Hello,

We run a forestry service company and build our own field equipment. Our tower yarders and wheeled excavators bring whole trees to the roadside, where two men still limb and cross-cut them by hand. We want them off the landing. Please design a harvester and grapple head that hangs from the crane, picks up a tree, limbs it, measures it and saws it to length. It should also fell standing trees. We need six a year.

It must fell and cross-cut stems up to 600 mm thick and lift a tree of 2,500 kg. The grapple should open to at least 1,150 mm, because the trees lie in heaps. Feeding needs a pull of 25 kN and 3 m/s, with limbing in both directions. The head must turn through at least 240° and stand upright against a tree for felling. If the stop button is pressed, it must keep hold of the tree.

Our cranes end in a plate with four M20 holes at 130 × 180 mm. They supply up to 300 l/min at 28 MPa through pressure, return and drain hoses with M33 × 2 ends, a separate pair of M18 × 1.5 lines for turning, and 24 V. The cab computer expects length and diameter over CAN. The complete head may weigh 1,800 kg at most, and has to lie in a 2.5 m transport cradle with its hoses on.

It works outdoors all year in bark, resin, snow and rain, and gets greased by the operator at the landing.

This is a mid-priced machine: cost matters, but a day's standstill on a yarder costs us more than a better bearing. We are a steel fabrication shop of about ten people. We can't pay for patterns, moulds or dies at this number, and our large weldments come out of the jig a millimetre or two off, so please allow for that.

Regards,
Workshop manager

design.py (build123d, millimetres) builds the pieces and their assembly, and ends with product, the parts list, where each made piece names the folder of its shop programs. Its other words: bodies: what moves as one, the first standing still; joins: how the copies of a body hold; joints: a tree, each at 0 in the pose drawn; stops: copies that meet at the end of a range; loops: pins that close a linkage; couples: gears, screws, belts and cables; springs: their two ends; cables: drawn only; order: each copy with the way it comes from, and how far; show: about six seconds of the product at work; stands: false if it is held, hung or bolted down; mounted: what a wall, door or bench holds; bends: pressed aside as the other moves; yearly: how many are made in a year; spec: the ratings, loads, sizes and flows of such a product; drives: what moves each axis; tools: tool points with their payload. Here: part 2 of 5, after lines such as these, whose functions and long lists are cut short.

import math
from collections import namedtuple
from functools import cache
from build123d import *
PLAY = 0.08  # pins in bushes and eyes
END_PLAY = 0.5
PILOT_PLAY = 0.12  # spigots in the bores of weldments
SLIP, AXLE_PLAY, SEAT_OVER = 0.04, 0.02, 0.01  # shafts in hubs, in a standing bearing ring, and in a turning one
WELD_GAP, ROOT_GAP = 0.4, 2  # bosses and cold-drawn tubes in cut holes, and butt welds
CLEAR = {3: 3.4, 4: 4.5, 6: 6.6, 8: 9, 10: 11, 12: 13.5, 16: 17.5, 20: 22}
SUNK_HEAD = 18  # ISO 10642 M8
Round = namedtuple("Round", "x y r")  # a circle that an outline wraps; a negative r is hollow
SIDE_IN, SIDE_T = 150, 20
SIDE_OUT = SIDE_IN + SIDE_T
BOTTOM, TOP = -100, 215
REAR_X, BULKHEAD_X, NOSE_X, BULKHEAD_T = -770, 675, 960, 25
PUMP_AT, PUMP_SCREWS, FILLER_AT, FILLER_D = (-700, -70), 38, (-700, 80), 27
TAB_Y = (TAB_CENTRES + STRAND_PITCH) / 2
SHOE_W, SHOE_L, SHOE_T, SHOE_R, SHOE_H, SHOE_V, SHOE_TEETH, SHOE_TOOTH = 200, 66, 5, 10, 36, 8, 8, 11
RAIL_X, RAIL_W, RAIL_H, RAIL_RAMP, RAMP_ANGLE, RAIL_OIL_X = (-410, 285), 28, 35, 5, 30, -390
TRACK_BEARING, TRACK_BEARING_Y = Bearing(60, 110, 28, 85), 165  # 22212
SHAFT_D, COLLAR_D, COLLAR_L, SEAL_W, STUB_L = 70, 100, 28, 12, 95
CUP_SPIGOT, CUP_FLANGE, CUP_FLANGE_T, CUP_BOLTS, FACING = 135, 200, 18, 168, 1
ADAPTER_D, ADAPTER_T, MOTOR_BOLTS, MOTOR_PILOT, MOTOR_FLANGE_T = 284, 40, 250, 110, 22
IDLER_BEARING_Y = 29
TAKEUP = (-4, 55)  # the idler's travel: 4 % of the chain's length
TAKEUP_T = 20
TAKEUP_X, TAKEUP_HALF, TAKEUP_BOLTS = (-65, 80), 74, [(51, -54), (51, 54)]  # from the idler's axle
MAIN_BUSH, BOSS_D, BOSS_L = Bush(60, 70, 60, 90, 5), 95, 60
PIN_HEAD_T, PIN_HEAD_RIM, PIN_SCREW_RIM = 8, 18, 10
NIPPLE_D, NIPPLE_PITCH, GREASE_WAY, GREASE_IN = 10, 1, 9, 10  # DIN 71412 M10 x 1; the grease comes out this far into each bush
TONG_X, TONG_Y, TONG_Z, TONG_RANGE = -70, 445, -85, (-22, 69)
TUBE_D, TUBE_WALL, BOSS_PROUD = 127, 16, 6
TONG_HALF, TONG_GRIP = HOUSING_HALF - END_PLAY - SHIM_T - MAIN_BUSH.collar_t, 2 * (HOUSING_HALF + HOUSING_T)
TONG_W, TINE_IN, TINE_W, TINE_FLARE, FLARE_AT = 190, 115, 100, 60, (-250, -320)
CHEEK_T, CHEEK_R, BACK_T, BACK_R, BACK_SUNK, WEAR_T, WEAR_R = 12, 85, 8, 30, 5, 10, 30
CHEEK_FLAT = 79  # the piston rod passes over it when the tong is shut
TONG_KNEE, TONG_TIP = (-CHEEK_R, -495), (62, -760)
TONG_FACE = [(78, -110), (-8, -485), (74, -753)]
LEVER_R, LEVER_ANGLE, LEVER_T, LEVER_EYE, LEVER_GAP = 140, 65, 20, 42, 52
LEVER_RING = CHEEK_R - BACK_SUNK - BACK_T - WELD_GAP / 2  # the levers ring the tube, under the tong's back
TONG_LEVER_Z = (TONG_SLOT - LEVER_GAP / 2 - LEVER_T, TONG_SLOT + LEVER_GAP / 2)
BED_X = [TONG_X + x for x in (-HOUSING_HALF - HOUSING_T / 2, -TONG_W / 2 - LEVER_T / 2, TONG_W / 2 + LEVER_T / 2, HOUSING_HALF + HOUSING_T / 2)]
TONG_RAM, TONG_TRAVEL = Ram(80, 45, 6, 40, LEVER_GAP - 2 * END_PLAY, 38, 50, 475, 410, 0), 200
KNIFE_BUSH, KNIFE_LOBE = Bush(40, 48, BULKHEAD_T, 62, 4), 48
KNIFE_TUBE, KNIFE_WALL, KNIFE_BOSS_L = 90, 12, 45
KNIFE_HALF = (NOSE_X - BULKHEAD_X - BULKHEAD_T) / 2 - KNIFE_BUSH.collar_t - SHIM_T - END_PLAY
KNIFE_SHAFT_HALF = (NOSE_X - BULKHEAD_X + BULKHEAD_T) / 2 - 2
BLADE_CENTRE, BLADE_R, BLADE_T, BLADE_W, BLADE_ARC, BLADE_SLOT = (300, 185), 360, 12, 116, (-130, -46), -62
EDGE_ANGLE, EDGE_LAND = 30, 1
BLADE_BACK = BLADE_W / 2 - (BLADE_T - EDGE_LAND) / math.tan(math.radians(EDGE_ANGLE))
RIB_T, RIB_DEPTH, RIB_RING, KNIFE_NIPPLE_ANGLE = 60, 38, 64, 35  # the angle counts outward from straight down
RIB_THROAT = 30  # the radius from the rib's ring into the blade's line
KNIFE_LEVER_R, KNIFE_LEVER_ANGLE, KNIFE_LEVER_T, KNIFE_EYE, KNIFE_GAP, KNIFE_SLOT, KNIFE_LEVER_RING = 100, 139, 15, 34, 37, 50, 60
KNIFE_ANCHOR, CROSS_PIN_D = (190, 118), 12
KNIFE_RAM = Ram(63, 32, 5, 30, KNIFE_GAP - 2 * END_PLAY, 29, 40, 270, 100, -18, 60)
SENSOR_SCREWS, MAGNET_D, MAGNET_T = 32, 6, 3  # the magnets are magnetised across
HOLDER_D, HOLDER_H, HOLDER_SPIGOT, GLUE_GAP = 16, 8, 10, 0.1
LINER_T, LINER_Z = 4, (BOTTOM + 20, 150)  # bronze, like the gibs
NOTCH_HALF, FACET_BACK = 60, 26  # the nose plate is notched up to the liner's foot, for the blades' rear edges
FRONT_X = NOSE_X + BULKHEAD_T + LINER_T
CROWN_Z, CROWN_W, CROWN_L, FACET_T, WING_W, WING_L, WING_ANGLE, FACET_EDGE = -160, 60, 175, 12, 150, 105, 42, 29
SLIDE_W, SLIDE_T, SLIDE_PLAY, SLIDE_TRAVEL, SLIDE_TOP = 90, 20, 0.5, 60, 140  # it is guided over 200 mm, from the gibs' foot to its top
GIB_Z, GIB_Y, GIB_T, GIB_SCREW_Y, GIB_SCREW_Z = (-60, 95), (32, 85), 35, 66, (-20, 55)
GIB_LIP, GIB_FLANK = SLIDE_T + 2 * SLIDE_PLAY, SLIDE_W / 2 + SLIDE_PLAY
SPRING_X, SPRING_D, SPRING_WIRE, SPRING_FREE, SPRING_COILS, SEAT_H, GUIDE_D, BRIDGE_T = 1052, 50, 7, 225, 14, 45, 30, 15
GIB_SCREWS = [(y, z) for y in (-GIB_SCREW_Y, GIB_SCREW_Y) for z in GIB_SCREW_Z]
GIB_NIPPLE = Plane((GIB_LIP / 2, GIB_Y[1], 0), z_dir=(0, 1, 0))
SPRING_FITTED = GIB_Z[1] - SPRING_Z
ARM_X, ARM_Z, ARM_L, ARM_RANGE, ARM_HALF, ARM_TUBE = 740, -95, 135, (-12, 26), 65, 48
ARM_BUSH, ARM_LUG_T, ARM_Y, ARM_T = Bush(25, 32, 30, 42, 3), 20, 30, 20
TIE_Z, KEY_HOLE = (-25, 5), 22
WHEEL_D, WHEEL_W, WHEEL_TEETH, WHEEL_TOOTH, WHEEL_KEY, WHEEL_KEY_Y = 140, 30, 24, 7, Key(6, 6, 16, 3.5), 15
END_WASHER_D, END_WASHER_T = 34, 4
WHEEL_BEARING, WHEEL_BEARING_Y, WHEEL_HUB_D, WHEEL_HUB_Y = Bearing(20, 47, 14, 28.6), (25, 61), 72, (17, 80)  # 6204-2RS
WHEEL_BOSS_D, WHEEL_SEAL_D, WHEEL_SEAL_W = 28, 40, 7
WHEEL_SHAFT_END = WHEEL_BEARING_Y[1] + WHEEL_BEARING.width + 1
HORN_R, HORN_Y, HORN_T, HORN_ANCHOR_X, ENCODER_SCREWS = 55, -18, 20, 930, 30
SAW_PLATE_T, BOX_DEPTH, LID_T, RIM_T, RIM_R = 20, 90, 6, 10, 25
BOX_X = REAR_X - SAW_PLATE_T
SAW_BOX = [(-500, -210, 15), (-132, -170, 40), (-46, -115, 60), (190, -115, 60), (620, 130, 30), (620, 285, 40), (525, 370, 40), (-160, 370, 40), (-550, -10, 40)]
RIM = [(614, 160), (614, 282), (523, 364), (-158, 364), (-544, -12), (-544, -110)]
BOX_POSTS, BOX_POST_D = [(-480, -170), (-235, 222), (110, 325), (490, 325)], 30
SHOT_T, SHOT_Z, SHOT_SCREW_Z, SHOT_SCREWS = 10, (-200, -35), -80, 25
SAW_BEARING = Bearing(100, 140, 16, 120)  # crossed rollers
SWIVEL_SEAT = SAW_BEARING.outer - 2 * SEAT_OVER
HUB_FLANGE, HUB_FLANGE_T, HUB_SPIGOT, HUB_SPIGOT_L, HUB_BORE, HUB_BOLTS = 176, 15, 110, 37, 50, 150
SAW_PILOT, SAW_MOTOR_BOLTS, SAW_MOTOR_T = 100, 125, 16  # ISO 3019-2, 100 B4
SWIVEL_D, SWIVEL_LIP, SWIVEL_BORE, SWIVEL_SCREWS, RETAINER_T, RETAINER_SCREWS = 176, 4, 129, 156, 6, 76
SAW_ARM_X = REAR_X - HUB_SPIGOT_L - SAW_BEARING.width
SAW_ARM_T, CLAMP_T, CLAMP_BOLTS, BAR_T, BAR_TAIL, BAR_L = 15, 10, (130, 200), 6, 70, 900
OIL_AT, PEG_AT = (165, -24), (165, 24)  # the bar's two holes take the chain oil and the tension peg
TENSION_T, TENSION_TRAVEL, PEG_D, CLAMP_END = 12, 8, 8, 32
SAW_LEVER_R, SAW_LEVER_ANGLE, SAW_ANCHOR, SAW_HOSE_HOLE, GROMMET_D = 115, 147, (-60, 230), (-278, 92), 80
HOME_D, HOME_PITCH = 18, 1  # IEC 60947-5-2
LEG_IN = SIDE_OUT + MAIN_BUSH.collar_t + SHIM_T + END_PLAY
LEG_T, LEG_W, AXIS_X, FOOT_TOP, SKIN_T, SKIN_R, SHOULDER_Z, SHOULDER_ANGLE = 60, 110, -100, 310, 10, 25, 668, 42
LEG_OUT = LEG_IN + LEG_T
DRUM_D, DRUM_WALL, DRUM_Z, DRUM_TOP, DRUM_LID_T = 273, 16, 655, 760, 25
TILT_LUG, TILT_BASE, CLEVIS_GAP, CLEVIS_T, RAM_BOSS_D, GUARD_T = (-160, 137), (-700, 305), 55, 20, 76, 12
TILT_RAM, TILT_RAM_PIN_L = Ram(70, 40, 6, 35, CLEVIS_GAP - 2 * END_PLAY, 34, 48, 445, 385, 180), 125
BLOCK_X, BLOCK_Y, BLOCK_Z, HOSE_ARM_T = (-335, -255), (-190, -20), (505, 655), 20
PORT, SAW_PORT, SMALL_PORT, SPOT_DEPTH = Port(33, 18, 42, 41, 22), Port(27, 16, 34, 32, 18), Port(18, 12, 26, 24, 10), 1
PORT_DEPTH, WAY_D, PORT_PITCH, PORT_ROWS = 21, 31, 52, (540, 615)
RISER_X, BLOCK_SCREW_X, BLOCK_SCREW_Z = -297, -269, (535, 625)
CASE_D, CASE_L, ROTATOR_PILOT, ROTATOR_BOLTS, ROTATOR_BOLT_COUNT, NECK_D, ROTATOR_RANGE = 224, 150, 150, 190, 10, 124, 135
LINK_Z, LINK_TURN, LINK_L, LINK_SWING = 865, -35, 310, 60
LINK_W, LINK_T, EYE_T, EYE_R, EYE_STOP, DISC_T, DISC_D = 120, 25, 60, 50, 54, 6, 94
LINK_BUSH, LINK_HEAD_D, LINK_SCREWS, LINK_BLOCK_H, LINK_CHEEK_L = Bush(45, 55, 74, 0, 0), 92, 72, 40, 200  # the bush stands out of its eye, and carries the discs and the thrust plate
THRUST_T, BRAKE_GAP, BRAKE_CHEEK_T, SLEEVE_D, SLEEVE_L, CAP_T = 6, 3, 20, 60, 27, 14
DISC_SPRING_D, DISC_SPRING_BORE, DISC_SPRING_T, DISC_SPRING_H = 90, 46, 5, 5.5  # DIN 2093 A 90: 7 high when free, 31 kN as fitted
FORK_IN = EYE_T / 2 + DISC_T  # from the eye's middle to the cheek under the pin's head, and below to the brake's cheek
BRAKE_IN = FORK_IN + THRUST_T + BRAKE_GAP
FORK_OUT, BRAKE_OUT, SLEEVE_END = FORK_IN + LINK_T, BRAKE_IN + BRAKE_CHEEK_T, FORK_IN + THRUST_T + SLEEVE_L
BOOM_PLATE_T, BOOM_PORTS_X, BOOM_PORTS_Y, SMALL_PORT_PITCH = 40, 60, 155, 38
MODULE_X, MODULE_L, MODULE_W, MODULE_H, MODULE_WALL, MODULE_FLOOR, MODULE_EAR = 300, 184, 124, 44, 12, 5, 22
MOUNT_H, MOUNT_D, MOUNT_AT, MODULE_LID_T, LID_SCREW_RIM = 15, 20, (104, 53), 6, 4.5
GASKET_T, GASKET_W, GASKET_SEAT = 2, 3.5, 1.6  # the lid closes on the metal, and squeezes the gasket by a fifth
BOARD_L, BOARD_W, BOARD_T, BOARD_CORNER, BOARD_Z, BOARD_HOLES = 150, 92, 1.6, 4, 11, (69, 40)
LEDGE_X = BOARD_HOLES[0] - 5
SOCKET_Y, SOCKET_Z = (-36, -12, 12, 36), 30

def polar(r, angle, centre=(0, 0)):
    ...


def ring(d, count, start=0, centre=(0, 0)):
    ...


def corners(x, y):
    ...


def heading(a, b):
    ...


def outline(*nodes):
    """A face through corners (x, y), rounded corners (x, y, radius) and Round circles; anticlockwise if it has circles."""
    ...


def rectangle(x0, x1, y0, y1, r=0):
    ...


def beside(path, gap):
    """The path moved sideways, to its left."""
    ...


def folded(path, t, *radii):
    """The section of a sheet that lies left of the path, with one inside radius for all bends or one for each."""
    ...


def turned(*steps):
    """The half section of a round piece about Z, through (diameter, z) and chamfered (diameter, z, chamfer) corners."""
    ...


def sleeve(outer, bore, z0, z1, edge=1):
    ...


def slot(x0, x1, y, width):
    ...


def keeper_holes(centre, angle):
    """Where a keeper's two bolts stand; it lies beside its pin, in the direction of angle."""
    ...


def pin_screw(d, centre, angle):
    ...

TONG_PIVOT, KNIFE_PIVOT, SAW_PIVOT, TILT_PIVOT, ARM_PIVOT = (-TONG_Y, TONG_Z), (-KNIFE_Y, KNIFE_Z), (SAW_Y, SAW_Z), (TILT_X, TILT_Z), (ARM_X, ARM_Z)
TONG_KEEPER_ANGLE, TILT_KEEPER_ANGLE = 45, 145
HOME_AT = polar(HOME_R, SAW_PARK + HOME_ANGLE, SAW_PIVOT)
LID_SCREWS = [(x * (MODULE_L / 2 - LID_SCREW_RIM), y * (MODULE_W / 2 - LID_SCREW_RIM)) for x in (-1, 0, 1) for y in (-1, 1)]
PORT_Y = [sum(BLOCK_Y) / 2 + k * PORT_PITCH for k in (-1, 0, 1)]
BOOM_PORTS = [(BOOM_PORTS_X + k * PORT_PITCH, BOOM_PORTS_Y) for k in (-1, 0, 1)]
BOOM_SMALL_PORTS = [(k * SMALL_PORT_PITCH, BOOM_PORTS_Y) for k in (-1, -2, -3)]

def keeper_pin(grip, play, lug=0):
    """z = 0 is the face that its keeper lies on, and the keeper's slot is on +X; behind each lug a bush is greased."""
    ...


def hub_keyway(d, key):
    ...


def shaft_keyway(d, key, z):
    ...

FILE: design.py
def make_motor_adapter():
    """The motor's pilot closes the bearing's seat."""
    spigot = CUP_SPIGOT - PILOT_PLAY
    with BuildPart() as part:
        revolve(turned((TRACK_BEARING.outer, -SIDE_T, 1), (spigot, -SIDE_T, 1), (spigot, -FACING), (ADAPTER_D, -FACING, 1), (ADAPTER_D, ADAPTER_T, 1), (TRACK_BEARING.outer, ADAPTER_T, 1)))
        with Locations((0, 0, ADAPTER_T)):
            with PolarLocations(CUP_BOLTS / 2, 6):
                CounterBoreHole(CLEAR[16] / 2, 26 / 2, 18)
            with PolarLocations(MOTOR_BOLTS / 2, 6):
                Hole(16 / 2)
    return part.part


def make_idler_axle():
    return keeper_pin(2 * (SIDE_OUT + TAKEUP_T), AXLE_PLAY)


def axle_sleeve(length):
    with BuildPart() as part:
        revolve(sleeve(SHAFT_D - SLIP, TRACK_BEARING.bore + 0.2, 0, length, 0.5))
    return part.part


def make_idler_spacer():
    return axle_sleeve(SIDE_OUT - END_PLAY - IDLER_BEARING_Y - TRACK_BEARING.width)


def make_idler_sleeve():
    return axle_sleeve(2 * IDLER_BEARING_Y)


def make_takeup_plate():
    with BuildPart() as part:
        extrude(rectangle(*TAKEUP_X, -TAKEUP_HALF, TAKEUP_HALF, 8), TAKEUP_T)
        Hole(TRACK_BEARING.bore / 2)
        for x, z in TAKEUP_BOLTS:
            extrude(slot(x - TAKEUP[1], x - TAKEUP[0], z, 15), TAKEUP_T, mode=Mode.SUBTRACT)
        with Locations(*keeper_holes((0, 0), 180)):
            Hole(12 / 2)
    return part.part


def make_rail():
    """z = 0 is the running face; its ends are ramped, and oil comes out of it onto the chain's rollers."""
    (x0, x1), run_in = RAIL_X, RAIL_RAMP / math.tan(math.radians(RAMP_ANGLE))
    with BuildPart() as part:
        extrude(Plane.XZ * outline((x0, RAIL_H), (x0, RAIL_RAMP), (x0 + run_in, 0), (x1 - run_in, 0), (x1, RAIL_RAMP), (x1, RAIL_H)), RAIL_W / 2, both=True)
        with Locations(*((x, 0, RAIL_H) for x in BED_X)):
            Hole(10 / 2, 24)
        with Locations((RAIL_OIL_X, 0, RAIL_H)):
            CounterBoreHole(GREASE_WAY / 2, NIPPLE_D / 2, 12)
    return part.part


def make_shoe():
    """A channel whose two flanges are cut into teeth; they stand in a shallow V that centres the stem."""
    half, pitch = SHOE_L / 2, SHOE_W / SHOE_TEETH
    height = lambda y: SHOE_H - SHOE_V * max(0, 1 - abs(y) / (SHOE_W / 2 - pitch / 2))
    tips = [(k + 0.5) * pitch - SHOE_W / 2 for k in range(SHOE_TEETH)]
    edge = [(y + dy, height(y) - drop, r) for y in tips for dy, drop, r in ((3 - pitch / 2, SHOE_TOOTH, 2), (-1.5, 0, 0), (1.5, 0, 0), (pitch / 2 - 3, SHOE_TOOTH, 2))]
    with BuildPart() as part:
        extrude(Plane.XZ * folded([(-half, SHOE_H), (-half, 0), (half, 0), (half, SHOE_H)], SHOE_T, SHOE_R), SHOE_W / 2, both=True)
        extrude(Plane.YZ * outline((-SHOE_W, edge[0][1]), *edge, (SHOE_W, edge[-1][1]), (SHOE_W, 2 * SHOE_H), (-SHOE_W, 2 * SHOE_H)), SHOE_L, both=True, mode=Mode.SUBTRACT)
        with GridLocations(0, 2 * TAB_Y, 1, 2):
            Hole(CLEAR[12] / 2)
    return part.part


# Tongs; sizes count from the pivot, +X toward the stem

def make_tong_tube():
    with BuildPart() as part:
        with BuildSketch():
            Circle(TUBE_D / 2)
            Circle(TUBE_D / 2 - TUBE_WALL, mode=Mode.SUBTRACT)
        extrude(amount=TONG_HALF - BOSS_PROUD, both=True)
    return part.part


def make_tong_cheek():
    root, knee, tip = TONG_FACE
    with BuildPart() as part:
        extrude(outline(Round(0, 0, CHEEK_R), (*TONG_KNEE, BACK_R + BACK_T + BACK_SUNK), TONG_TIP, tip, (*knee, WEAR_R + WEAR_T), root), CHEEK_T)
        extrude(Rot(Z=90 - TONG_RANGE[1]) * rectangle(CHEEK_FLAT, 2 * CHEEK_R, -CHEEK_R, CHEEK_R), CHEEK_T, mode=Mode.SUBTRACT)
        Hole((TUBE_D + WELD_GAP) / 2)
    return part.part


def tong_back(width):
    """Rolled over the tube and bent at the knee; it lies sunk between the cheeks."""
    crown = CHEEK_R - BACK_SUNK
    corner = (-crown, crown * math.tan(math.radians(25)))
    path = [polar(corner[1] + 12, 40, corner), corner, *beside([(-CHEEK_R, 0), TONG_KNEE, TONG_TIP], BACK_SUNK)[1:]]
    with BuildPart() as part:
        extrude(folded(path, BACK_T, crown - BACK_T, BACK_R), width / 2 - CHEEK_T, both=True)
    return part.part


def make_tong_back():
    return tong_back(TONG_W)


def make_tine_back():
    return tong_back(TINE_W)


def wear_section():
    root, knee, tip = TONG_FACE
    return folded([root, knee, polar(8, heading(knee, tip), tip)], WEAR_T, WEAR_R)


def make_tong_wear_plate():
    with BuildPart() as part:
        extrude(wear_section(), TONG_W / 2, both=True)
    return part.part


def tine_wear_plate(side):
    """It flares outward below the track, to carry the stem."""
    root, knee, _ = TONG_FACE
    way = heading(root, knee)
    narrow, wide = ((z - root[1]) / math.sin(math.radians(way)) for z in FLARE_AT)
    face = Plane((*root, 0), x_dir=(*polar(1, way), 0), z_dir=(*polar(1, way - 90), 0))
    edge = TINE_W / 2
    with BuildPart() as part:
        extrude(Pos(Z=-side * edge) * wear_section(), side * (TINE_W + TINE_FLARE))
        waist = outline((-10, side * edge), (narrow, side * edge, 40), (wide, side * (edge + TINE_FLARE)), (-10, side * (edge + TINE_FLARE)))
        extrude(face * waist, WEAR_T, both=True, mode=Mode.SUBTRACT)
    return part.part


def make_front_tine_wear_plate():
    return tine_wear_plate(-1)


def make_rear_tine_wear_plate():
    return tine_wear_plate(1)


def make_tine_web():
    with BuildPart() as part:
        extrude(outline((-TINE_IN, 0), (-TINE_IN, -95), (-60, -115, 40), (60, -115, 40), (TINE_IN, -95), (TINE_IN, 0)), CHEEK_T)
        for z in TONG_LEVER_Z:
            extrude(rectangle(z - WELD_GAP, z + LEVER_T + WELD_GAP, TUBE_D / 2 - LEVER_RING, 1), CHEEK_T, mode=Mode.SUBTRACT)
    return part.part


def lever(radius, eye, pin, tube, rim, spread, t):
    """A lever along +X that rings its tube, and is welded all round it."""
    with BuildPart() as part:
        with BuildSketch() as shape:
            Circle(rim)
            add(outline((0, 0), polar(rim - 1, spread[0]), Round(radius, 0, eye), polar(rim - 1, spread[1])))
            fillet([v for v in shape.vertices() if abs(math.hypot(v.X, v.Y) - rim) < 0.01 and v.X > 0 and abs(v.Y) > 1], 15)
        extrude(amount=t)
        Hole((tube + WELD_GAP) / 2)
        with Locations((radius, 0)):
            Hole(pin / 2)
        with Locations(pin_screw(pin, (radius, 0), 180)):
            Hole(8 / 2)
    return part.part


def make_tong_lever():
    return lever(LEVER_R, LEVER_EYE, TONG_RAM.pin, TUBE_D, LEVER_RING, (-62, 38), LEVER_T)


# Knives; sizes count from the pivot

def make_knife_tube():
    with BuildPart() as part:
        with BuildSketch():
            Circle(KNIFE_TUBE / 2)
            Circle(KNIFE_TUBE / 2 - KNIFE_WALL, mode=Mode.SUBTRACT)
        extrude(amount=KNIFE_HALF - 4, both=True)
        with Locations(Plane.YZ):
            Hole(CROSS_PIN_D / 2)
    return part.part


def make_knife_boss():
    with BuildPart() as part:
        revolve(sleeve(KNIFE_TUBE - 2 * KNIFE_WALL - WELD_GAP, KNIFE_BUSH.bore, 0, KNIFE_BOSS_L))
    return part.part


def make_knife_lever():
    return lever(KNIFE_LEVER_R, KNIFE_EYE, KNIFE_RAM.pin, KNIFE_TUBE, KNIFE_LEVER_RING, (-50, 50), KNIFE_LEVER_T)


def make_knife_blade():
    """Rolled about Z, with an edge on both sides: it delimbs in either direction of feed."""
    half, outer, (start, end) = BLADE_W / 2, BLADE_R + BLADE_T, BLADE_ARC
    section = outline((BLADE_R, -half), (BLADE_R + EDGE_LAND, -half), (outer, -BLADE_BACK), (outer, BLADE_BACK), (BLADE_R + EDGE_LAND, half), (BLADE_R, half))
    with BuildPart() as part:
        revolve(Rot(Z=start) * (Plane.XZ * section), Axis.Z, end - start)
    return part.part


def make_knife_rib():
    outer, (start, end) = BLADE_R + BLADE_T, BLADE_ARC
    on_blade = lambda angle, out=0: polar(outer + out, angle, BLADE_CENTRE)
    with BuildPart() as part:
        with BuildSketch() as shape:
            with BuildLine():
                ThreePointArc(on_blade(start), on_blade(-90), on_blade(end - 5))
                Line(on_blade(end - 5), on_blade(end - 6, 14))
                ThreePointArc(on_blade(end - 6, 14), on_blade(-95, RIB_DEPTH), polar(RIB_RING, 210))
                Polyline(polar(RIB_RING, 210), on_blade(start - 15, -BLADE_T), on_blade(start, -BLADE_T), on_blade(start))
            make_face()
            Circle(RIB_RING)
            fillet(shape.vertices().sort_by_distance(polar(RIB_RING, -55))[0], RIB_THROAT)
            Circle((KNIFE_TUBE + WELD_GAP) / 2, mode=Mode.SUBTRACT)
        extrude(amount=RIB_T)
        # it is held by two holes while its eye is bored
        with Locations(*(on_blade(angle, RIB_DEPTH / 2) for angle in (-132, -112))):
            Hole(CLEAR[6] / 2)
    return part.part


def make_knife_shaft():
    """It turns with its knife, and carries the angle sensor's magnet on its rear end."""
    d, half, socket = KNIFE_BUSH.bore - PLAY, KNIFE_SHAFT_HALF, HOLDER_SPIGOT + GLUE_GAP
    with BuildPart() as part:
        revolve(turned((0, HOLDER_H + 1 - half), (socket, HOLDER_H + 1 - half), (socket, -half), (d, -half, 1.5), (d, half + 4, 1.5), (0, half + 4)))
        with Locations(Plane.YZ):
            Hole(CROSS_PIN_D / 2)
    return part.part


def make_magnet_holder():
    """It keeps a sensor's magnet 5 mm clear of the steel shaft; z = 0 lies on the shaft's end."""
    pocket = MAGNET_D + GLUE_GAP
    with BuildPart() as part:
        revolve(turned((0, -HOLDER_H), (HOLDER_SPIGOT, -HOLDER_H, 0.5), (HOLDER_SPIGOT, 0), (HOLDER_D, 0), (HOLDER_D, HOLDER_H, 0.5), (pocket, HOLDER_H), (pocket, HOLDER_H - MAGNET_T), (0, HOLDER_H - MAGNET_T)))
    return part.part


# Top knife

def facet(width, lengths):
    """A flat blade along X from y = 0 to width, ground to a front and a rear edge from its upper side."""
    a, b = (lengths[0], 0), (lengths[1], width)
    way = heading(a, b) + (0 if width > 0 else 180)
    run = FACET_T / math.tan(math.radians(FACET_EDGE))
    with BuildPart() as part:
        extrude(outline((-FACET_BACK, 0), a, b, (-FACET_BACK, width)), FACET_T)
        for edge, ahead in ((a, way - 90), ((-FACET_BACK, 0), 180)):
            across = Plane((*edge, 0), x_dir=(*polar(1, ahead), 0), z_dir=(*polar(-1, ahead + 90), 0))
            extrude(across * outline((0, 0), (5, 0), (5, FACET_T), (-run, FACET_T)), 2 * abs(width), both=True, mode=Mode.SUBTRACT)
    return part.part


def make_crown_blade():
    return facet(CROWN_W, (CROWN_L, CROWN_L))


def make_near_wing_blade():
    return facet(-WING_W, (CROWN_L, WING_L))


def make_far_wing_blade():
    return facet(WING_W, (CROWN_L, WING_L))


def make_knife_slide():
    """Its shoulders stop it under the gibs."""
    ridge = polar(FACET_T, 90 - WING_ANGLE, (CROWN_W / 2, CROWN_Z))
    foot, shoulder, flank = polar(105, -WING_ANGLE, ridge), GIB_Z[0] - SLIDE_TRAVEL, SLIDE_W / 2
    half = [(CROWN_W / 2, CROWN_Z + FACET_T), ridge, foot, polar(14, 90 - WING_ANGLE, foot), (flank + 20, shoulder - 8), (flank + 20, shoulder), (flank, shoulder), (flank, SLIDE_TOP, 12)]
    with BuildPart() as part:
        extrude(outline(*half, *((-p[0], *p[1:]) for p in reversed(half))), SLIDE_T)
    return part.part


def make_crown_rib():
    with BuildPart() as part:
        extrude(outline((0, 0), (56, 0), (56, 6), (0, 36)), FACET_T)
    return part.part


def make_spring_guide():
    top = SEAT_H + SPRING_FITTED + BRIDGE_T
    with BuildPart() as part:
        revolve(turned((0, 0), (SPRING_D, 0, 1), (SPRING_D, SEAT_H), (GUIDE_D, SEAT_H), (GUIDE_D, top, 1), (20, top), (20, top - 40), (0, top - 40)))
    return part.part


def make_knife_spring():
    with BuildPart() as part:
        with BuildSketch():
            Circle(SPRING_D / 2)
            Circle(SPRING_D / 2 - SPRING_WIRE, mode=Mode.SUBTRACT)
        extrude(amount=SPRING_FITTED)
    return part.part


def make_gib():
    """An L section along Z; it is the same either way up, so that one piece serves both sides."""
    (inner, outer), half, middle = GIB_Y, (GIB_Z[1] - GIB_Z[0]) / 2, sum(GIB_Z) / 2
    with BuildPart() as part:
        extrude(outline((0, GIB_FLANK), (GIB_LIP, GIB_FLANK), (GIB_LIP, inner), (GIB_T, inner), (GIB_T, outer), (0, outer)), half, both=True)
        with Locations(*(Plane((GIB_T, GIB_SCREW_Y, z - middle), z_dir=(1, 0, 0)) for z in GIB_SCREW_Z)):
            Hole(CLEAR[12] / 2)
        with Locations(*(Plane((GIB_T / 2, GIB_SCREW_Y, s * half), z_dir=(0, 0, s)) for s in (-1, 1))):
            Hole(10 / 2, 20)
        # grease reaches the slide through the gib
        with Locations(GIB_NIPPLE):
            CounterBoreHole(GREASE_WAY / 2, NIPPLE_D / 2, 12, outer - GIB_FLANK)
    return part.part


def make_slide_liner():
    with BuildPart() as part:
        extrude(rectangle(-GIB_Y[1], GIB_Y[1], *LINER_Z, 8), LINER_T)
        with Locations(*GIB_SCREWS):
            Hole(CLEAR[12] / 2)
    return part.part


def make_spring_bridge():
    with BuildPart() as part:
        extrude(outline((FRONT_X + 1, -GIB_Y[1], 3), (FRONT_X + GIB_T + 5, -GIB_Y[1], 10), Round(SPRING_X, 0, 32), (FRONT_X + GIB_T + 5, GIB_Y[1], 10), (FRONT_X + 1, GIB_Y[1], 3)), BRIDGE_T)
        extrude(rectangle(FRONT_X - 5, FRONT_X + GIB_LIP + 2, -GIB_FLANK - 2, GIB_FLANK + 2, 3), BRIDGE_T, mode=Mode.SUBTRACT)
        with Locations((SPRING_X, 0)):
            Hole(GUIDE_D / 2 + 1)
        with Locations((FRONT_X + GIB_T / 2, 0)), GridLocations(0, 2 * GIB_SCREW_Y, 1, 2):
            Hole(CLEAR[10] / 2)
    return part.part


# Measuring wheel; sizes count from the arm's pivot

def make_arm_lug():
    """It runs on, over the wheel's hub, and ties the nose plate to the bulkhead level with the knives' shafts."""
    root, nose = BULKHEAD_X + BULKHEAD_T - ARM_X, NOSE_X - ARM_X
    low, top = (z - ARM_Z for z in TIE_Z)
    with BuildPart() as part:
        extrude(outline((root, BOTTOM - ARM_Z), Round(0, 0, 30), (ARM_L - 60, low, 40), (ARM_L + 22, low, 12), (ARM_L + 42, 36, 12), (nose, 10), (nose, top), (root, top)), ARM_LUG_T)
        Hole(ARM_BUSH.bore / 2)
        with Locations(pin_screw(ARM_BUSH.bore, (0, 0), 140)):
            Hole(8 / 2)
        # the cylinder's shoulder screws go in through these
        with Locations((0, HORN_R), (HORN_ANCHOR_X - ARM_X, HORN_R)):
            Hole(KEY_HOLE / 2)
    return part.part


def make_arm_tube():
    with BuildPart() as part:
        revolve(sleeve(ARM_TUBE, ARM_BUSH.outer, -ARM_HALF, ARM_HALF))
    return part.part


def make_arm_plate():
    with BuildPart() as part:
        extrude(outline(Round(0, 0, ARM_TUBE / 2 + 14), (ARM_L - 15, -27), (ARM_L - 15, 27)), ARM_T)
        Hole((ARM_TUBE + WELD_GAP) / 2)
        with Locations((ARM_L, 0)):
            Hole(WHEEL_HUB_D / 2)
    return part.part


def make_arm_horn():
    with BuildPart() as part:
        extrude(outline(Round(0, 0, ARM_TUBE / 2 + 14), Round(0, HORN_R, 16)), HORN_T)
        Hole((ARM_TUBE + WELD_GAP) / 2)
        with Locations((0, HORN_R)):
            Hole(10 / 2)
    return part.part


def make_horn_anchor():
    with BuildPart() as part:
        extrude(outline((NOSE_X - HORN_ANCHOR_X, -26), (NOSE_X - HORN_ANCHOR_X, 26), Round(0, 0, 16)), HORN_T)
        Hole(10 / 2)
    return part.part


def make_wheel_hub():
    near, far = WHEEL_HUB_Y
    with BuildPart() as part:
        revolve(turned((WHEEL_SEAL_D, near, 0.5), (WHEEL_HUB_D, near, 1), (WHEEL_HUB_D, far, 1), (WHEEL_BEARING.outer, far, 0.5), (WHEEL_BEARING.outer, WHEEL_BEARING_Y[0]), (WHEEL_SEAL_D, WHEEL_BEARING_Y[0])))
        with Locations((0, 0, far)), GridLocations(2 * ENCODER_SCREWS, 0, 2, 1):
            Hole(4 / 2, 12)
    return part.part


def make_wheel_shaft():
    """A collar holds its two bearings apart."""
    d, tip, end, (first, second) = WHEEL_BEARING.bore, 1 - WHEEL_W / 2, WHEEL_SHAFT_END, WHEEL_BEARING_Y
    seat, collar, socket = d + SEAT_OVER, first + WHEEL_BEARING.width, HOLDER_SPIGOT + GLUE_GAP
    with BuildPart() as part:
        revolve(turned((0, tip + 20), (8, tip + 20), (8, tip), (d - AXLE_PLAY, tip, 1), (d - AXLE_PLAY, first - 1), (seat, first), (seat, collar), (27, collar, 0.5), (27, second, 0.5), (seat, second),
                       (seat, end, 0.5), (socket, end), (socket, end - HOLDER_H - 1), (0, end - HOLDER_H - 1)))
        extrude(shaft_keyway(d, WHEEL_KEY, WHEEL_KEY_Y), WHEEL_KEY.height, mode=Mode.SUBTRACT)
    return part.part


def wheel_gap():
    r, half = WHEEL_D / 2, 180 / WHEEL_TEETH - 0.6
    root = (r - WHEEL_TOOTH - 1, 0)
    return outline((*root, 3.5), *(polar(22, heading(root, polar(r, s * half)), root) for s in (-1, 1)))


def make_measuring_wheel():
    half, d = WHEEL_W / 2, WHEEL_BEARING.bore
    with BuildPart() as part:
        revolve(turned((d, -half, 0.5), (WHEEL_D, -half), (WHEEL_D, half), (WHEEL_BOSS_D, half), (WHEEL_BOSS_D, WHEEL_BEARING_Y[0], 0.5), (d, WHEEL_BEARING_Y[0], 0.5)))
        extrude([Rot(Z=360 * k / WHEEL_TEETH) * wheel_gap() for k in range(WHEEL_TEETH)], half, both=True, mode=Mode.SUBTRACT)
        extrude(hub_keyway(d, WHEEL_KEY), WHEEL_BEARING_Y[0], both=True, mode=Mode.SUBTRACT)
    return part.part


def make_end_washer():
    with BuildPart() as part:
        with BuildSketch():
            Circle(END_WASHER_D / 2)
            Circle(CLEAR[8] / 2, mode=Mode.SUBTRACT)
        extrude(amount=END_WASHER_T)
    return part.part


# Saw

def make_saw_plate():
    with BuildPart() as part:
        extrude(outline(*SAW_BOX), SAW_PLATE_T)
        with Locations(SAW_PIVOT):
            Hole((HUB_SPIGOT + WELD_GAP) / 2)
            with PolarLocations(HUB_BOLTS / 2, 4):
                Hole(10 / 2)
        with Locations(HOME_AT):
            Hole(HOME_D / 2)
        with Locations(SAW_HOSE_HOLE):
            Hole(GROMMET_D / 2)
    return part.part


def make_saw_rim():
    slope = heading(RIM[4], RIM[3])
    with BuildPart() as part:
        extrude(folded(RIM, RIM_T, RIM_R), BOX_DEPTH)
        # chip slots in the near slope
        face = Plane((*RIM[4], BOX_DEPTH / 2), x_dir=(*polar(1, slope), 0), z_dir=(*polar(1, slope - 90), 0))
        for start, end in ((85, 185), (265, 325), (405, 465)):
            extrude(face * slot(start, end, 0, 26), RIM_T, mode=Mode.SUBTRACT)
        with Locations(*(Plane((RIM[-1][0], SHOT_SCREW_Z, BOX_DEPTH / 2 + s * SHOT_SCREWS), z_dir=(-1, 0, 0)) for s in (-1, 1))):
            Hole(10 / 2, RIM_T)
    return part.part


def make_saw_lid():
    with BuildPart() as part:
        extrude(outline(*SAW_BOX), LID_T)
        with Locations(*BOX_POSTS):
            Hole(CLEAR[12] / 2)
        with Locations(SAW_PIVOT):
            Hole(25)
        for k in range(4):
            extrude(slot(-70 + 130 * k, 10 + 130 * k, 285, 30), LID_T, mode=Mode.SUBTRACT)
    return part.part


def make_box_post():
    with BuildPart() as part:
        revolve(turned((0, 0), (BOX_POST_D, 0, 1), (BOX_POST_D, BOX_DEPTH, 1), (12, BOX_DEPTH), (12, BOX_DEPTH - 26), (0, BOX_DEPTH - 26)))
    return part.part


def make_saw_anchor():
    length = BOX_X - SAW_ARM_X + SAW_ARM_T
    with BuildPart() as part:
        revolve(turned((0, 0), (44, 0, 1), (44, length, 1), (16, length), (16, length - 30), (0, length - 30)))
    return part.part


def make_shot_guard():
    with BuildPart() as part:
        extrude(rectangle(-BOX_DEPTH / 2 - LID_T, BOX_DEPTH / 2 - 2, *SHOT_Z, 10), SHOT_T)
        with Locations((0, SHOT_SCREW_Z)), GridLocations(2 * SHOT_SCREWS, 0, 2, 1):
            Hole(CLEAR[10] / 2)
    return part.part


def make_saw_hub():
    """z = 0 lies on the saw plate; the journal points into the box."""
    journal, end = SAW_BEARING.bore - AXLE_PLAY, HUB_SPIGOT_L + SAW_BEARING.width
    with BuildPart() as part:
        revolve(turned((SAW_PILOT, -HUB_FLANGE_T, 1), (HUB_FLANGE, -HUB_FLANGE_T, 1), (HUB_FLANGE, 0), (HUB_SPIGOT, 0), (HUB_SPIGOT, HUB_SPIGOT_L, 0.5), (journal, HUB_SPIGOT_L), (journal, end, 1),
                       (HUB_BORE, end, 1), (HUB_BORE, -5), (SAW_PILOT, -5)))
        with PolarLocations(HUB_BOLTS / 2, 4):
            Hole(CLEAR[10] / 2)
        with PolarLocations(SAW_MOTOR_BOLTS / 2, 4, 45):
            Hole(10 / 2)
        with Locations((0, 0, end)), PolarLocations(RETAINER_SCREWS / 2, 4):
            Hole(6 / 2, 14)
    return part.part


def make_hub_retainer():
    with BuildPart() as part:
        with BuildSketch():
            Circle(HUB_SPIGOT / 2 - 1)
            Circle(HUB_BORE / 2, mode=Mode.SUBTRACT)
        extrude(amount=RETAINER_T)
        with PolarLocations(RETAINER_SCREWS / 2, 4):
            Hole(CLEAR[6] / 2)
    return part.part


def make_saw_swivel():
    depth = SAW_BEARING.width
    with BuildPart() as part:
        revolve(turned((SWIVEL_SEAT, 0, 0.5), (SWIVEL_D, 0, 1), (SWIVEL_D, depth + SWIVEL_LIP, 1), (SWIVEL_BORE, depth + SWIVEL_LIP), (SWIVEL_BORE, depth), (SWIVEL_SEAT, depth)))
        with PolarLocations(SWIVEL_SCREWS / 2, 6, 30):
            Hole(8 / 2)
    return part.part


def make_saw_arm():
    """The bar lies along +X; z = 0 is the face that carries it."""
    lug = polar(SAW_LEVER_R, SAW_LEVER_ANGLE)
    with BuildPart() as part:
        extrude(outline(Round(0, 0, SWIVEL_D / 2 + 2), (CLAMP_BOLTS[1] + 35, -42, 15), (CLAMP_BOLTS[1] + 35, 42, 15), Round(0, 0, SWIVEL_D / 2 + 2), Round(*lug, 22)), SAW_ARM_T)
        Hole(SWIVEL_BORE / 2)
        with Locations(Plane.XY.reverse()), PolarLocations(SWIVEL_SCREWS / 2, 6, 30):
            CounterSinkHole(CLEAR[8] / 2, SUNK_HEAD / 2, counter_sink_angle=90)
        with Locations(*((x, 0) for x in CLAMP_BOLTS)):
            Hole(12 / 2)
        with Locations(lug):
            Hole(16 / 2)
        with Locations(OIL_AT):
            Hole(NIPPLE_D / 2)
    return part.part


def clamp_outline():
    return rectangle(CLAMP_BOLTS[0] - CLAMP_END, CLAMP_BOLTS[1] + CLAMP_END, -40, 40, 10)


def tension_slot(x, y, width):
    return slot(x - TENSION_TRAVEL, x + TENSION_TRAVEL, y, width)


def make_bar_clamp():
    with BuildPart() as part:
        extrude(clamp_outline(), CLAMP_T)
        with Locations(*((x, 0) for x in CLAMP_BOLTS)):
            Hole(CLEAR[12] / 2)
        extrude(tension_slot(*OIL_AT, CLAMP_T), CLAMP_T, mode=Mode.SUBTRACT)
    return part.part


def make_tension_clamp():
    """Its peg stands in the bar; a set screw bears on the front bolt and draws clamp and bar forward."""
    with BuildPart() as part:
        extrude(clamp_outline(), TENSION_T)
        for x in CLAMP_BOLTS:
            extrude(tension_slot(x, 0, CLEAR[12]), TENSION_T, mode=Mode.SUBTRACT)
        with Locations(PEG_AT):
            Hole(PEG_D / 2)
        with Locations(Plane((CLAMP_BOLTS[1] + CLAMP_END, 0, TENSION_T / 2), z_dir=(1, 0, 0))):
            Hole(6 / 2, CLAMP_END)
    return part.part


# Tilt bracket

LEG_REAR, LEG_FRONT = AXIS_X - LEG_W / 2, AXIS_X + LEG_W / 2
SKIN_KNEE = beside([(LEG_OUT, FOOT_TOP), (LEG_OUT, SHOULDER_Z), polar(100, 180 - SHOULDER_ANGLE, (LEG_OUT, SHOULDER_Z))], SKIN_T)[1]


def on_shoulder(y):
    """The point of the shoulder's underside at y."""
    return (y, SKIN_KNEE[1] + (SKIN_KNEE[0] - y) * math.tan(math.radians(SHOULDER_ANGLE)))


def make_foot():
    with BuildPart() as part:
        extrude(outline(Round(0, 0, 62), (LEG_FRONT, 78, 25), (LEG_FRONT, FOOT_TOP), (LEG_REAR, FOOT_TOP), (LEG_REAR, 215, 40), Round(*TILT_LUG, 45)), LEG_T)
        Hole(MAIN_BUSH.bore / 2)
        with Locations(TILT_LUG):
            Hole(TILT_RAM.pin / 2)
        with Locations(*keeper_holes((0, 0), TILT_KEEPER_ANGLE)):
            Hole(12 / 2)
    return part.part


def make_clevis_block():
    with BuildPart() as part:
        extrude(outline((LEG_FRONT - 30, 105), (LEG_FRONT - 6, 105), (LEG_FRONT - 6, 302), (LEG_REAR + 20, 302), (LEG_REAR + 20, 278), (LEG_FRONT - 30, 278, 12)), CLEVIS_GAP)
    return part.part


def make_clevis_plate():
    with BuildPart() as part:
        extrude(outline((LEG_FRONT - 6, 100, 8), (LEG_FRONT - 6, 305, 8), (LEG_REAR + 16, 305, 8), (LEG_REAR + 16, 215, 50), Round(*TILT_LUG, 40)), CLEVIS_T)
        extrude(rectangle(AXIS_X - 12, AXIS_X + 20, 150, 272, 8), CLEVIS_T, mode=Mode.SUBTRACT)
        with Locations(TILT_LUG):
            Hole(TILT_RAM.pin / 2)
        with Locations(pin_screw(TILT_RAM.pin, TILT_LUG, 60)):
            Hole(8 / 2)
    return part.part


def make_leg_skin():
    """Its top end is cut hollow to meet the drum."""
    way, lift = 180 - SHOULDER_ANGLE, 1 / math.cos(math.radians(SHOULDER_ANGLE))
    middle, corner = DRUM_D / 2, math.sqrt(DRUM_D ** 2 - LEG_W ** 2) / 2
    end = polar(SKIN_T, way - 90, on_shoulder(corner))
    sag = (middle - corner) * lift + 0.1
    radius = (LEG_W ** 2 / 4 + sag ** 2) / (2 * sag)
    with BuildPart() as part:
        extrude(folded([(LEG_OUT, FOOT_TOP), (LEG_OUT, SHOULDER_Z), end], SKIN_T, SKIN_R), LEG_W / 2, both=True)
        with Locations(Plane((*polar(radius - sag, way, end), 0), z_dir=(*polar(1, way - 90), 0))):
            Hole(radius, SKIN_T)
    return part.part


def make_leg_web():
    meet = math.sqrt(DRUM_D ** 2 / 4 - (LEG_W / 2 - SKIN_T) ** 2)
    with BuildPart() as part:
        extrude(outline((LEG_IN, FOOT_TOP), (SKIN_KNEE[0], FOOT_TOP), (*SKIN_KNEE, SKIN_R), on_shoulder(meet), (meet, DRUM_Z), (LEG_IN, DRUM_Z, 35)), SKIN_T)
    return part.part


def make_leg_liner():
    with BuildPart() as part:
        extrude(rectangle(LEG_REAR + SKIN_T, LEG_FRONT - SKIN_T, FOOT_TOP, DRUM_Z + 30), SKIN_T)
    return part.part


def make_drum():
    with BuildPart() as part:
        with BuildSketch():
            Circle(DRUM_D / 2)
            Circle(DRUM_D / 2 - DRUM_WALL, mode=Mode.SUBTRACT)
        extrude(amount=DRUM_TOP - DRUM_LID_T - DRUM_Z)
    return part.part


def make_drum_lid():
    with BuildPart() as part:
        revolve(turned((ROTATOR_PILOT, 0, 1), (DRUM_D, 0), (DRUM_D, DRUM_LID_T, 4), (ROTATOR_PILOT, DRUM_LID_T, 1)))
        with PolarLocations(ROTATOR_BOLTS / 2, ROTATOR_BOLT_COUNT):
            Hole(CLEAR[16] / 2)
    return part.part


def make_hose_arm():
    with BuildPart() as part:
        extrude(outline((LEG_REAR, BLOCK_Z[0] + 10), (LEG_REAR, BLOCK_Z[1] - 20), (BLOCK_X[0], BLOCK_Z[1] - 8, 10), (BLOCK_X[0], BLOCK_Z[0] + 8, 10)), HOSE_ARM_T)
        with Locations(*((BLOCK_SCREW_X, z) for z in BLOCK_SCREW_Z)):
            Hole(CLEAR[12] / 2)
    return part.part

def block_ways():
    """The spot face and the depth of each drilling."""
    return ([(Plane((BLOCK_X[0] + SPOT_DEPTH, y, z), z_dir=(-1, 0, 0)), RISER_X - BLOCK_X[0] + 16) for y in PORT_Y for z in PORT_ROWS]
            + [(Plane((RISER_X, y, BLOCK_Z[1] - SPOT_DEPTH), z_dir=(0, 0, 1)), BLOCK_Z[1] - PORT_ROWS[0] + 8) for y in PORT_Y])


def spot_face(port):
    return Face(Wire.make_circle(port.spot / 2))


def make_hose_block():
    """Pressure, return and drain enter by the upper ports and leave by the lower; plugs close the upright ways."""
    with BuildPart() as part:
        extrude(Pos(Z=BLOCK_Z[0]) * rectangle(*BLOCK_X, *BLOCK_Y), BLOCK_Z[1] - BLOCK_Z[0])
        for mouth, depth in block_ways():
            extrude(mouth * spot_face(PORT), SPOT_DEPTH, mode=Mode.SUBTRACT)
            with Locations(mouth):
                CounterBoreHole(WAY_D / 2, PORT.thread / 2, PORT_DEPTH, depth)
        with Locations(*(Plane((BLOCK_SCREW_X, BLOCK_Y[0], z), z_dir=(0, -1, 0)) for z in BLOCK_SCREW_Z)):
            Hole(12 / 2, 20)
    return part.part


# Link and boom adapter

def cheek_outline(width, length):
    return outline(Round(0, 0, width / 2), (width / 2, length), (-width / 2, length))


def brake_cheek(length):
    with BuildPart() as part:
        extrude(cheek_outline(LINK_W, length), BRAKE_CHEEK_T)
        Hole(SLEEVE_D / 2)
    return part.part


def make_link_brake_cheek():
    return brake_cheek(LINK_CHEEK_L)


def make_boom_brake_cheek():
    return brake_cheek(EYE_STOP + LINK_BLOCK_H)


def make_thrust_plate():
    """Its straight edge lies against the fork's block, so that it can't turn."""
    with BuildPart() as part:
        extrude(cheek_outline(2 * EYE_R, EYE_STOP - END_PLAY), THRUST_T)
        Hole((LINK_BUSH.outer + 0.6) / 2)
    return part.part


def make_brake_sleeve():
    """It slides in the cheek, and takes the disc spring's force to the thrust plate."""
    with BuildPart() as part:
        revolve(sleeve(SLEEVE_D - PLAY, LINK_BUSH.bore, 0, SLEEVE_L, 0.5))
    return part.part


def fork_cheek(length):
    with BuildPart() as part:
        extrude(cheek_outline(LINK_W, length), LINK_T)
        Hole(LINK_BUSH.bore / 2)
        with PolarLocations(LINK_SCREWS / 2, 6):
            Hole(8 / 2)
    return part.part


def make_link_cheek():
    return fork_cheek(LINK_CHEEK_L)


def make_boom_cheek():
    return fork_cheek(EYE_STOP + LINK_BLOCK_H)


def make_link_block():
    """It joins a fork's cheeks, and the eye's flanks stop on it."""
    with BuildPart() as part:
        extrude(rectangle(-BRAKE_IN, FORK_IN, -LINK_W / 2, LINK_W / 2), LINK_BLOCK_H)
    return part.part


def eye_head():
    """The round of an eye and its two stop flanks, from the right to the left."""
    flank = [polar(s, -LINK_SWING, polar(EYE_STOP, 90 - LINK_SWING)) for s in (40, 10)]
    return [flank[0], flank[1], Round(0, 0, EYE_R), *((-x, y) for x, y in reversed(flank))]


def make_link_tongue():
    foot, step = EYE_STOP + LINK_BLOCK_H - LINK_L, LINK_CHEEK_L + ROOT_GAP - LINK_L
    with BuildPart() as part:
        extrude(outline((FORK_IN, foot), (FORK_IN, step), (FORK_OUT, step), *eye_head(), (-BRAKE_OUT, step), (-BRAKE_IN, step), (-BRAKE_IN, foot)), EYE_T)
        Hole(LINK_BUSH.outer / 2)
    return part.part


def make_link_pin():
    d, length = LINK_BUSH.bore - PLAY, FORK_OUT + SLEEVE_END + 2
    with BuildPart() as part:
        revolve(turned((0, 45 - length), (20, 45 - length), (20, -length), (d, -length, 1.5), (d, 0), (LINK_HEAD_D, 0), (LINK_HEAD_D, PIN_HEAD_T, 1), (0, PIN_HEAD_T)))
        with PolarLocations(LINK_SCREWS / 2, 6):
            Hole(CLEAR[8] / 2)
        # the grease comes out in the middle of the bush
        with Locations((0, 0, PIN_HEAD_T)):
            CounterBoreHole(GREASE_WAY / 2, NIPPLE_D / 2, 10, PIN_HEAD_T + FORK_OUT + 4)
        with Locations(Plane((d / 2, 0, -FORK_OUT), z_dir=(1, 0, 0))):
            Hole(5 / 2, d / 2)
    return part.part


def make_brake_cap():
    with BuildPart() as part:
        revolve(turned((CLEAR[20], 0), (LINK_HEAD_D, 0, 1), (LINK_HEAD_D, CAP_T, 3), (CLEAR[20], CAP_T)))
    return part.part


def make_friction_disc():
    with BuildPart() as part:
        revolve(sleeve(DISC_D, LINK_BUSH.outer + 0.6, 0, DISC_T, 0.5))
    return part.part


def boom_spot_faces(top):
    """The crane's hoses are screwed in from above, the head's from below; the first small hole takes the cable's socket."""
    z, way = (BOOM_PLATE_T - SPOT_DEPTH, 1) if top else (SPOT_DEPTH, -1)
    return [Plane((*p, z), z_dir=(0, 0, way)) * spot_face(port) for port, places in ((PORT, BOOM_PORTS), (SMALL_PORT, BOOM_SMALL_PORTS[1:])) for p in places]


def make_boom_plate():
    with BuildPart() as part:
        extrude(outline((-100, -125, 20), (100, -125, 20), (100, 95, 20), (150, 125, 15), (150, 195, 20), (-150, 195, 20), (-150, 125, 15), (-100, 95, 20)), BOOM_PLATE_T)
        with Locations(*corners(65, 90)):
            Hole(CLEAR[20] / 2)
        with Locations(*BOOM_PORTS):
            Hole(PORT.thread / 2)
        with Locations(*BOOM_SMALL_PORTS):
            Hole(SMALL_PORT.thread / 2)
        for face in boom_spot_faces(True) + boom_spot_faces(False):
            extrude(face, SPOT_DEPTH, mode=Mode.SUBTRACT)
        # it is held by two holes while it is spot-faced
        with GridLocations(0, 210, 1, 2):
            Hole(CLEAR[6] / 2)
    return part.part


# Head module

def module_room(half, more=0):
    x, y = half + more, MODULE_W / 2 - MODULE_WALL + more
    return rectangle(-x, x, -y, y, 7 + more)


def make_module_box():
    x, y = MODULE_L / 2, MODULE_W / 2
    with BuildPart() as part:
        extrude(rectangle(-x - MODULE_EAR, x + MODULE_EAR, -y, y), MODULE_FLOOR)
        extrude(rectangle(-x, x, -y, y), MODULE_H)
        extrude(Pos(Z=BOARD_Z) * module_room(x - MODULE_WALL), MODULE_H, mode=Mode.SUBTRACT)
        extrude(Pos(Z=MODULE_H - GASKET_SEAT) * module_room(x - MODULE_WALL, GASKET_W), GASKET_SEAT, mode=Mode.SUBTRACT)
        # the board lies on the two ledges that this deeper pocket leaves
        extrude(Pos(Z=MODULE_FLOOR) * module_room(LEDGE_X), MODULE_H, mode=Mode.SUBTRACT)
        with Locations(*corners(*MOUNT_AT)):
            Hole(CLEAR[6] / 2)
        with Locations((0, 0, BOARD_Z)), Locations(*corners(*BOARD_HOLES)):
            Hole(3 / 2, 6)
        with Locations((0, 0, MODULE_H)), Locations(*LID_SCREWS):
            Hole(4 / 2, 10)
        with Locations(*(Plane((s * x, at, SOCKET_Z), z_dir=(s, 0, 0)) for s in (-1, 1) for at in SOCKET_Y)):
            Hole(16 / 2, MODULE_WALL + 2)
    return part.part


def make_module_lid():
    with BuildPart() as part:
        extrude(rectangle(-MODULE_L / 2, MODULE_L / 2, -MODULE_W / 2, MODULE_W / 2, 2), MODULE_LID_T)
        with Locations(*LID_SCREWS):
            Hole(CLEAR[4] / 2)
    return part.part


def make_module_gasket():
    half = MODULE_L / 2 - MODULE_WALL
    with BuildPart() as part:
        extrude(module_room(half, GASKET_W - 0.2), GASKET_T)
        extrude(module_room(half), GASKET_T, mode=Mode.SUBTRACT)
    return part.part


def make_module_board():
    with BuildPart() as part:
        extrude(rectangle(-BOARD_L / 2, BOARD_L / 2, -BOARD_W / 2, BOARD_W / 2, BOARD_CORNER), BOARD_T)
        with Locations(*corners(*BOARD_HOLES)):
            Hole(3.2 / 2)
    return part.part


# Bought parts, to their catalogue sizes

HEX = {6: (10, 4), 8: (13, 5.3), 10: (16, 6.4), 12: (18, 7.5), 16: (24, 10), 20: (30, 12.5)}  # across flats, head height
LOCK_NUT_H = 12  # DIN 980 V M12
CAP = {3: 5.5, 4: 7, 6: 10, 8: 13, 10: 16, 12: 18, 16: 24}


def rod(d, z0, z1):
    return turned((0, z0), (d, z0), (d, z1), (0, z1))


def hexagon(across, z=0):
    return Pos(Z=z) * outline(*ring(across / math.cos(math.radians(30)), 6))


@cache
def hex_bolt(d, length):
    with BuildPart() as part:
        extrude(hexagon(HEX[d][0]), HEX[d][1])
        revolve(turned((0, -length), (d, -length, 0.6), (d, 0), (0, 0)))
    return part.part


@cache
def cap_screw(d, length):
    with BuildPart() as part:
        revolve(turned((0, -length), (d, -length, d / 20), (d, 0), (CAP[d], 0), (CAP[d], d, d / 10), (0, d)))
        extrude(hexagon(0.8 * d, d), -0.55 * d, mode=Mode.SUBTRACT)
    return part.part


def sunk_screw(d, length):
    with BuildPart() as part:
        revolve(turned((0, -length), (d, -length, 0.6), (d, -0.62 * d), (2.24 * d, 0), (0, 0)))
        extrude(hexagon(0.62 * d), -0.44 * d, mode=Mode.SUBTRACT)
    return part.part


def set_screw(d, length):
    with BuildPart() as part:
        revolve(turned((0, -length), (d, -length, 0.6), (d, 0), (0, 0)))
        extrude(hexagon(d / 2), -0.5 * d, mode=Mode.SUBTRACT)
    return part.part


def shoulder_screw(d, length, thread, thread_l):
    """ISO 7379; z = 0 is the shoulder's end."""
    with BuildPart() as part:
        revolve(turned((0, -thread_l), (thread, -thread_l, 0.6), (thread, 0), (d - SLIP, 0), (d - SLIP, length), (1.5 * d, length), (1.5 * d, length + 0.7 * d, 1), (0, length + 0.7 * d)))
        extrude(hexagon(d / 2, length + 0.7 * d), -0.4 * d, mode=Mode.SUBTRACT)
    return part.part


def nut(d, height):
    with BuildPart() as part:
        extrude(hexagon(HEX[d][0]), height)
        Hole(d / 2)
    return part.part


def washer(bore, outer, t):
    with BuildPart() as part:
        revolve(turned((bore, 0), (outer, 0), (outer, t), (bore, t)))
    return part.part


def plain_pin(d, length, edge=0.2):
    with BuildPart() as part:
        revolve(turned((0, 0), (d, 0, edge), (d, length, edge), (0, length)))
    return part.part


def inner_ring(size):
    with BuildPart() as part:
        revolve(turned((size.bore, 0, 0.6), (size.split, 0), (size.split, size.width), (size.bore, size.width, 0.6)))
    return part.part


def outer_ring(size):
    with BuildPart() as part:
        revolve(turned((size.split + 0.2, 0), (size.outer, 0, 0.6), (size.outer, size.width, 0.6), (size.split + 0.2, size.width)))
    return part.part


def parallel_key(d, key, z):
    with BuildPart() as part:
        extrude(shaft_keyway(d, key, z), key.height)
    return part.part


def shaft_seal(bore, seat, width):
    """DIN 3760 AS, at its free sizes; z = 0 is its closed face."""
    outer, wall = seat + 0.3, (seat - bore) / 20 + 1
    with BuildPart() as part:
        revolve(turned((bore + wall, 0), (outer, 0, 0.5), (outer, width), (outer - 2 * wall, width), (outer - 2 * wall, wall), (bore + 2.5 * wall, wall), (bore + 2 * wall, width - 1), (bore - 0.8, width - 3)))
    return part.part


def grease_nipple():
    with BuildPart() as part:
        extrude(hexagon(11), 5)
        revolve(turned((0, -7), (10, -7, 0.5), (10, 0), (6, 5), (4.5, 9), (6.5, 11), (3, 14), (0, 14)))
    return part.part


def oil_connector():
    with BuildPart() as part:
        extrude(hexagon(12), 6)
        revolve(turned((0, -8), (NIPPLE_D, -8, 0.5), (NIPPLE_D, 14, 1), (0, 14)))
        Hole(4 / 2)
    return part.part


ELBOW_MOUTH = Pos(22, 0, 13) * Rot(Y=90)


def oil_elbow():
    with BuildPart() as part:
        extrude(hexagon(12), 6)
        revolve(turned((0, -8), (NIPPLE_D, -8, 0.5), (NIPPLE_D, 6), (12, 6), (12, 20, 2), (0, 20)))
        with Locations(ELBOW_MOUTH):
            Cylinder(5, 22, align=(Align.CENTER, Align.CENTER, Align.MAX))
            Hole(4 / 2, 22)
        with Locations(Plane.XY.offset(-8).reverse()):
            Hole(4 / 2, 23)
    return part.part


def disc_spring():
    cone = DISC_SPRING_H - DISC_SPRING_T
    with BuildPart() as part:
        revolve(turned((DISC_SPRING_BORE, 0), (DISC_SPRING_BORE + 4, 0), (DISC_SPRING_D, cone), (DISC_SPRING_D, DISC_SPRING_H), (DISC_SPRING_D - 4, DISC_SPRING_H), (DISC_SPRING_BORE, DISC_SPRING_T)))
    return part.part


def grommet():
    bore, outer = GROMMET_D - 10, GROMMET_D + 0.6
    with BuildPart() as part:
        revolve(turned((bore, -SAW_PLATE_T, 1), (outer, -SAW_PLATE_T, 1), (outer, 0), (GROMMET_D + 14, 0), (GROMMET_D + 14, 4, 2), (bore, 4, 2)))
    return part.part


def filler_breather():
    with BuildPart() as part:
        extrude(hexagon(FILLER_D + 5), 8)
        revolve(turned((0, -12), (FILLER_D, -12, 1), (FILLER_D, 8), (42, 8, 1), (42, 26, 3), (0, 26)))
    return part.part


def ram_ports(ram):
    """The mouths of a cylinder's two hose nipples, before they are turned about its axis."""
    return [(ram.port_at + k * (0.3 * ram.bore + 8), 0.75 * ram.bore + ram.wall + 20, 0) for k in (0, 1)]
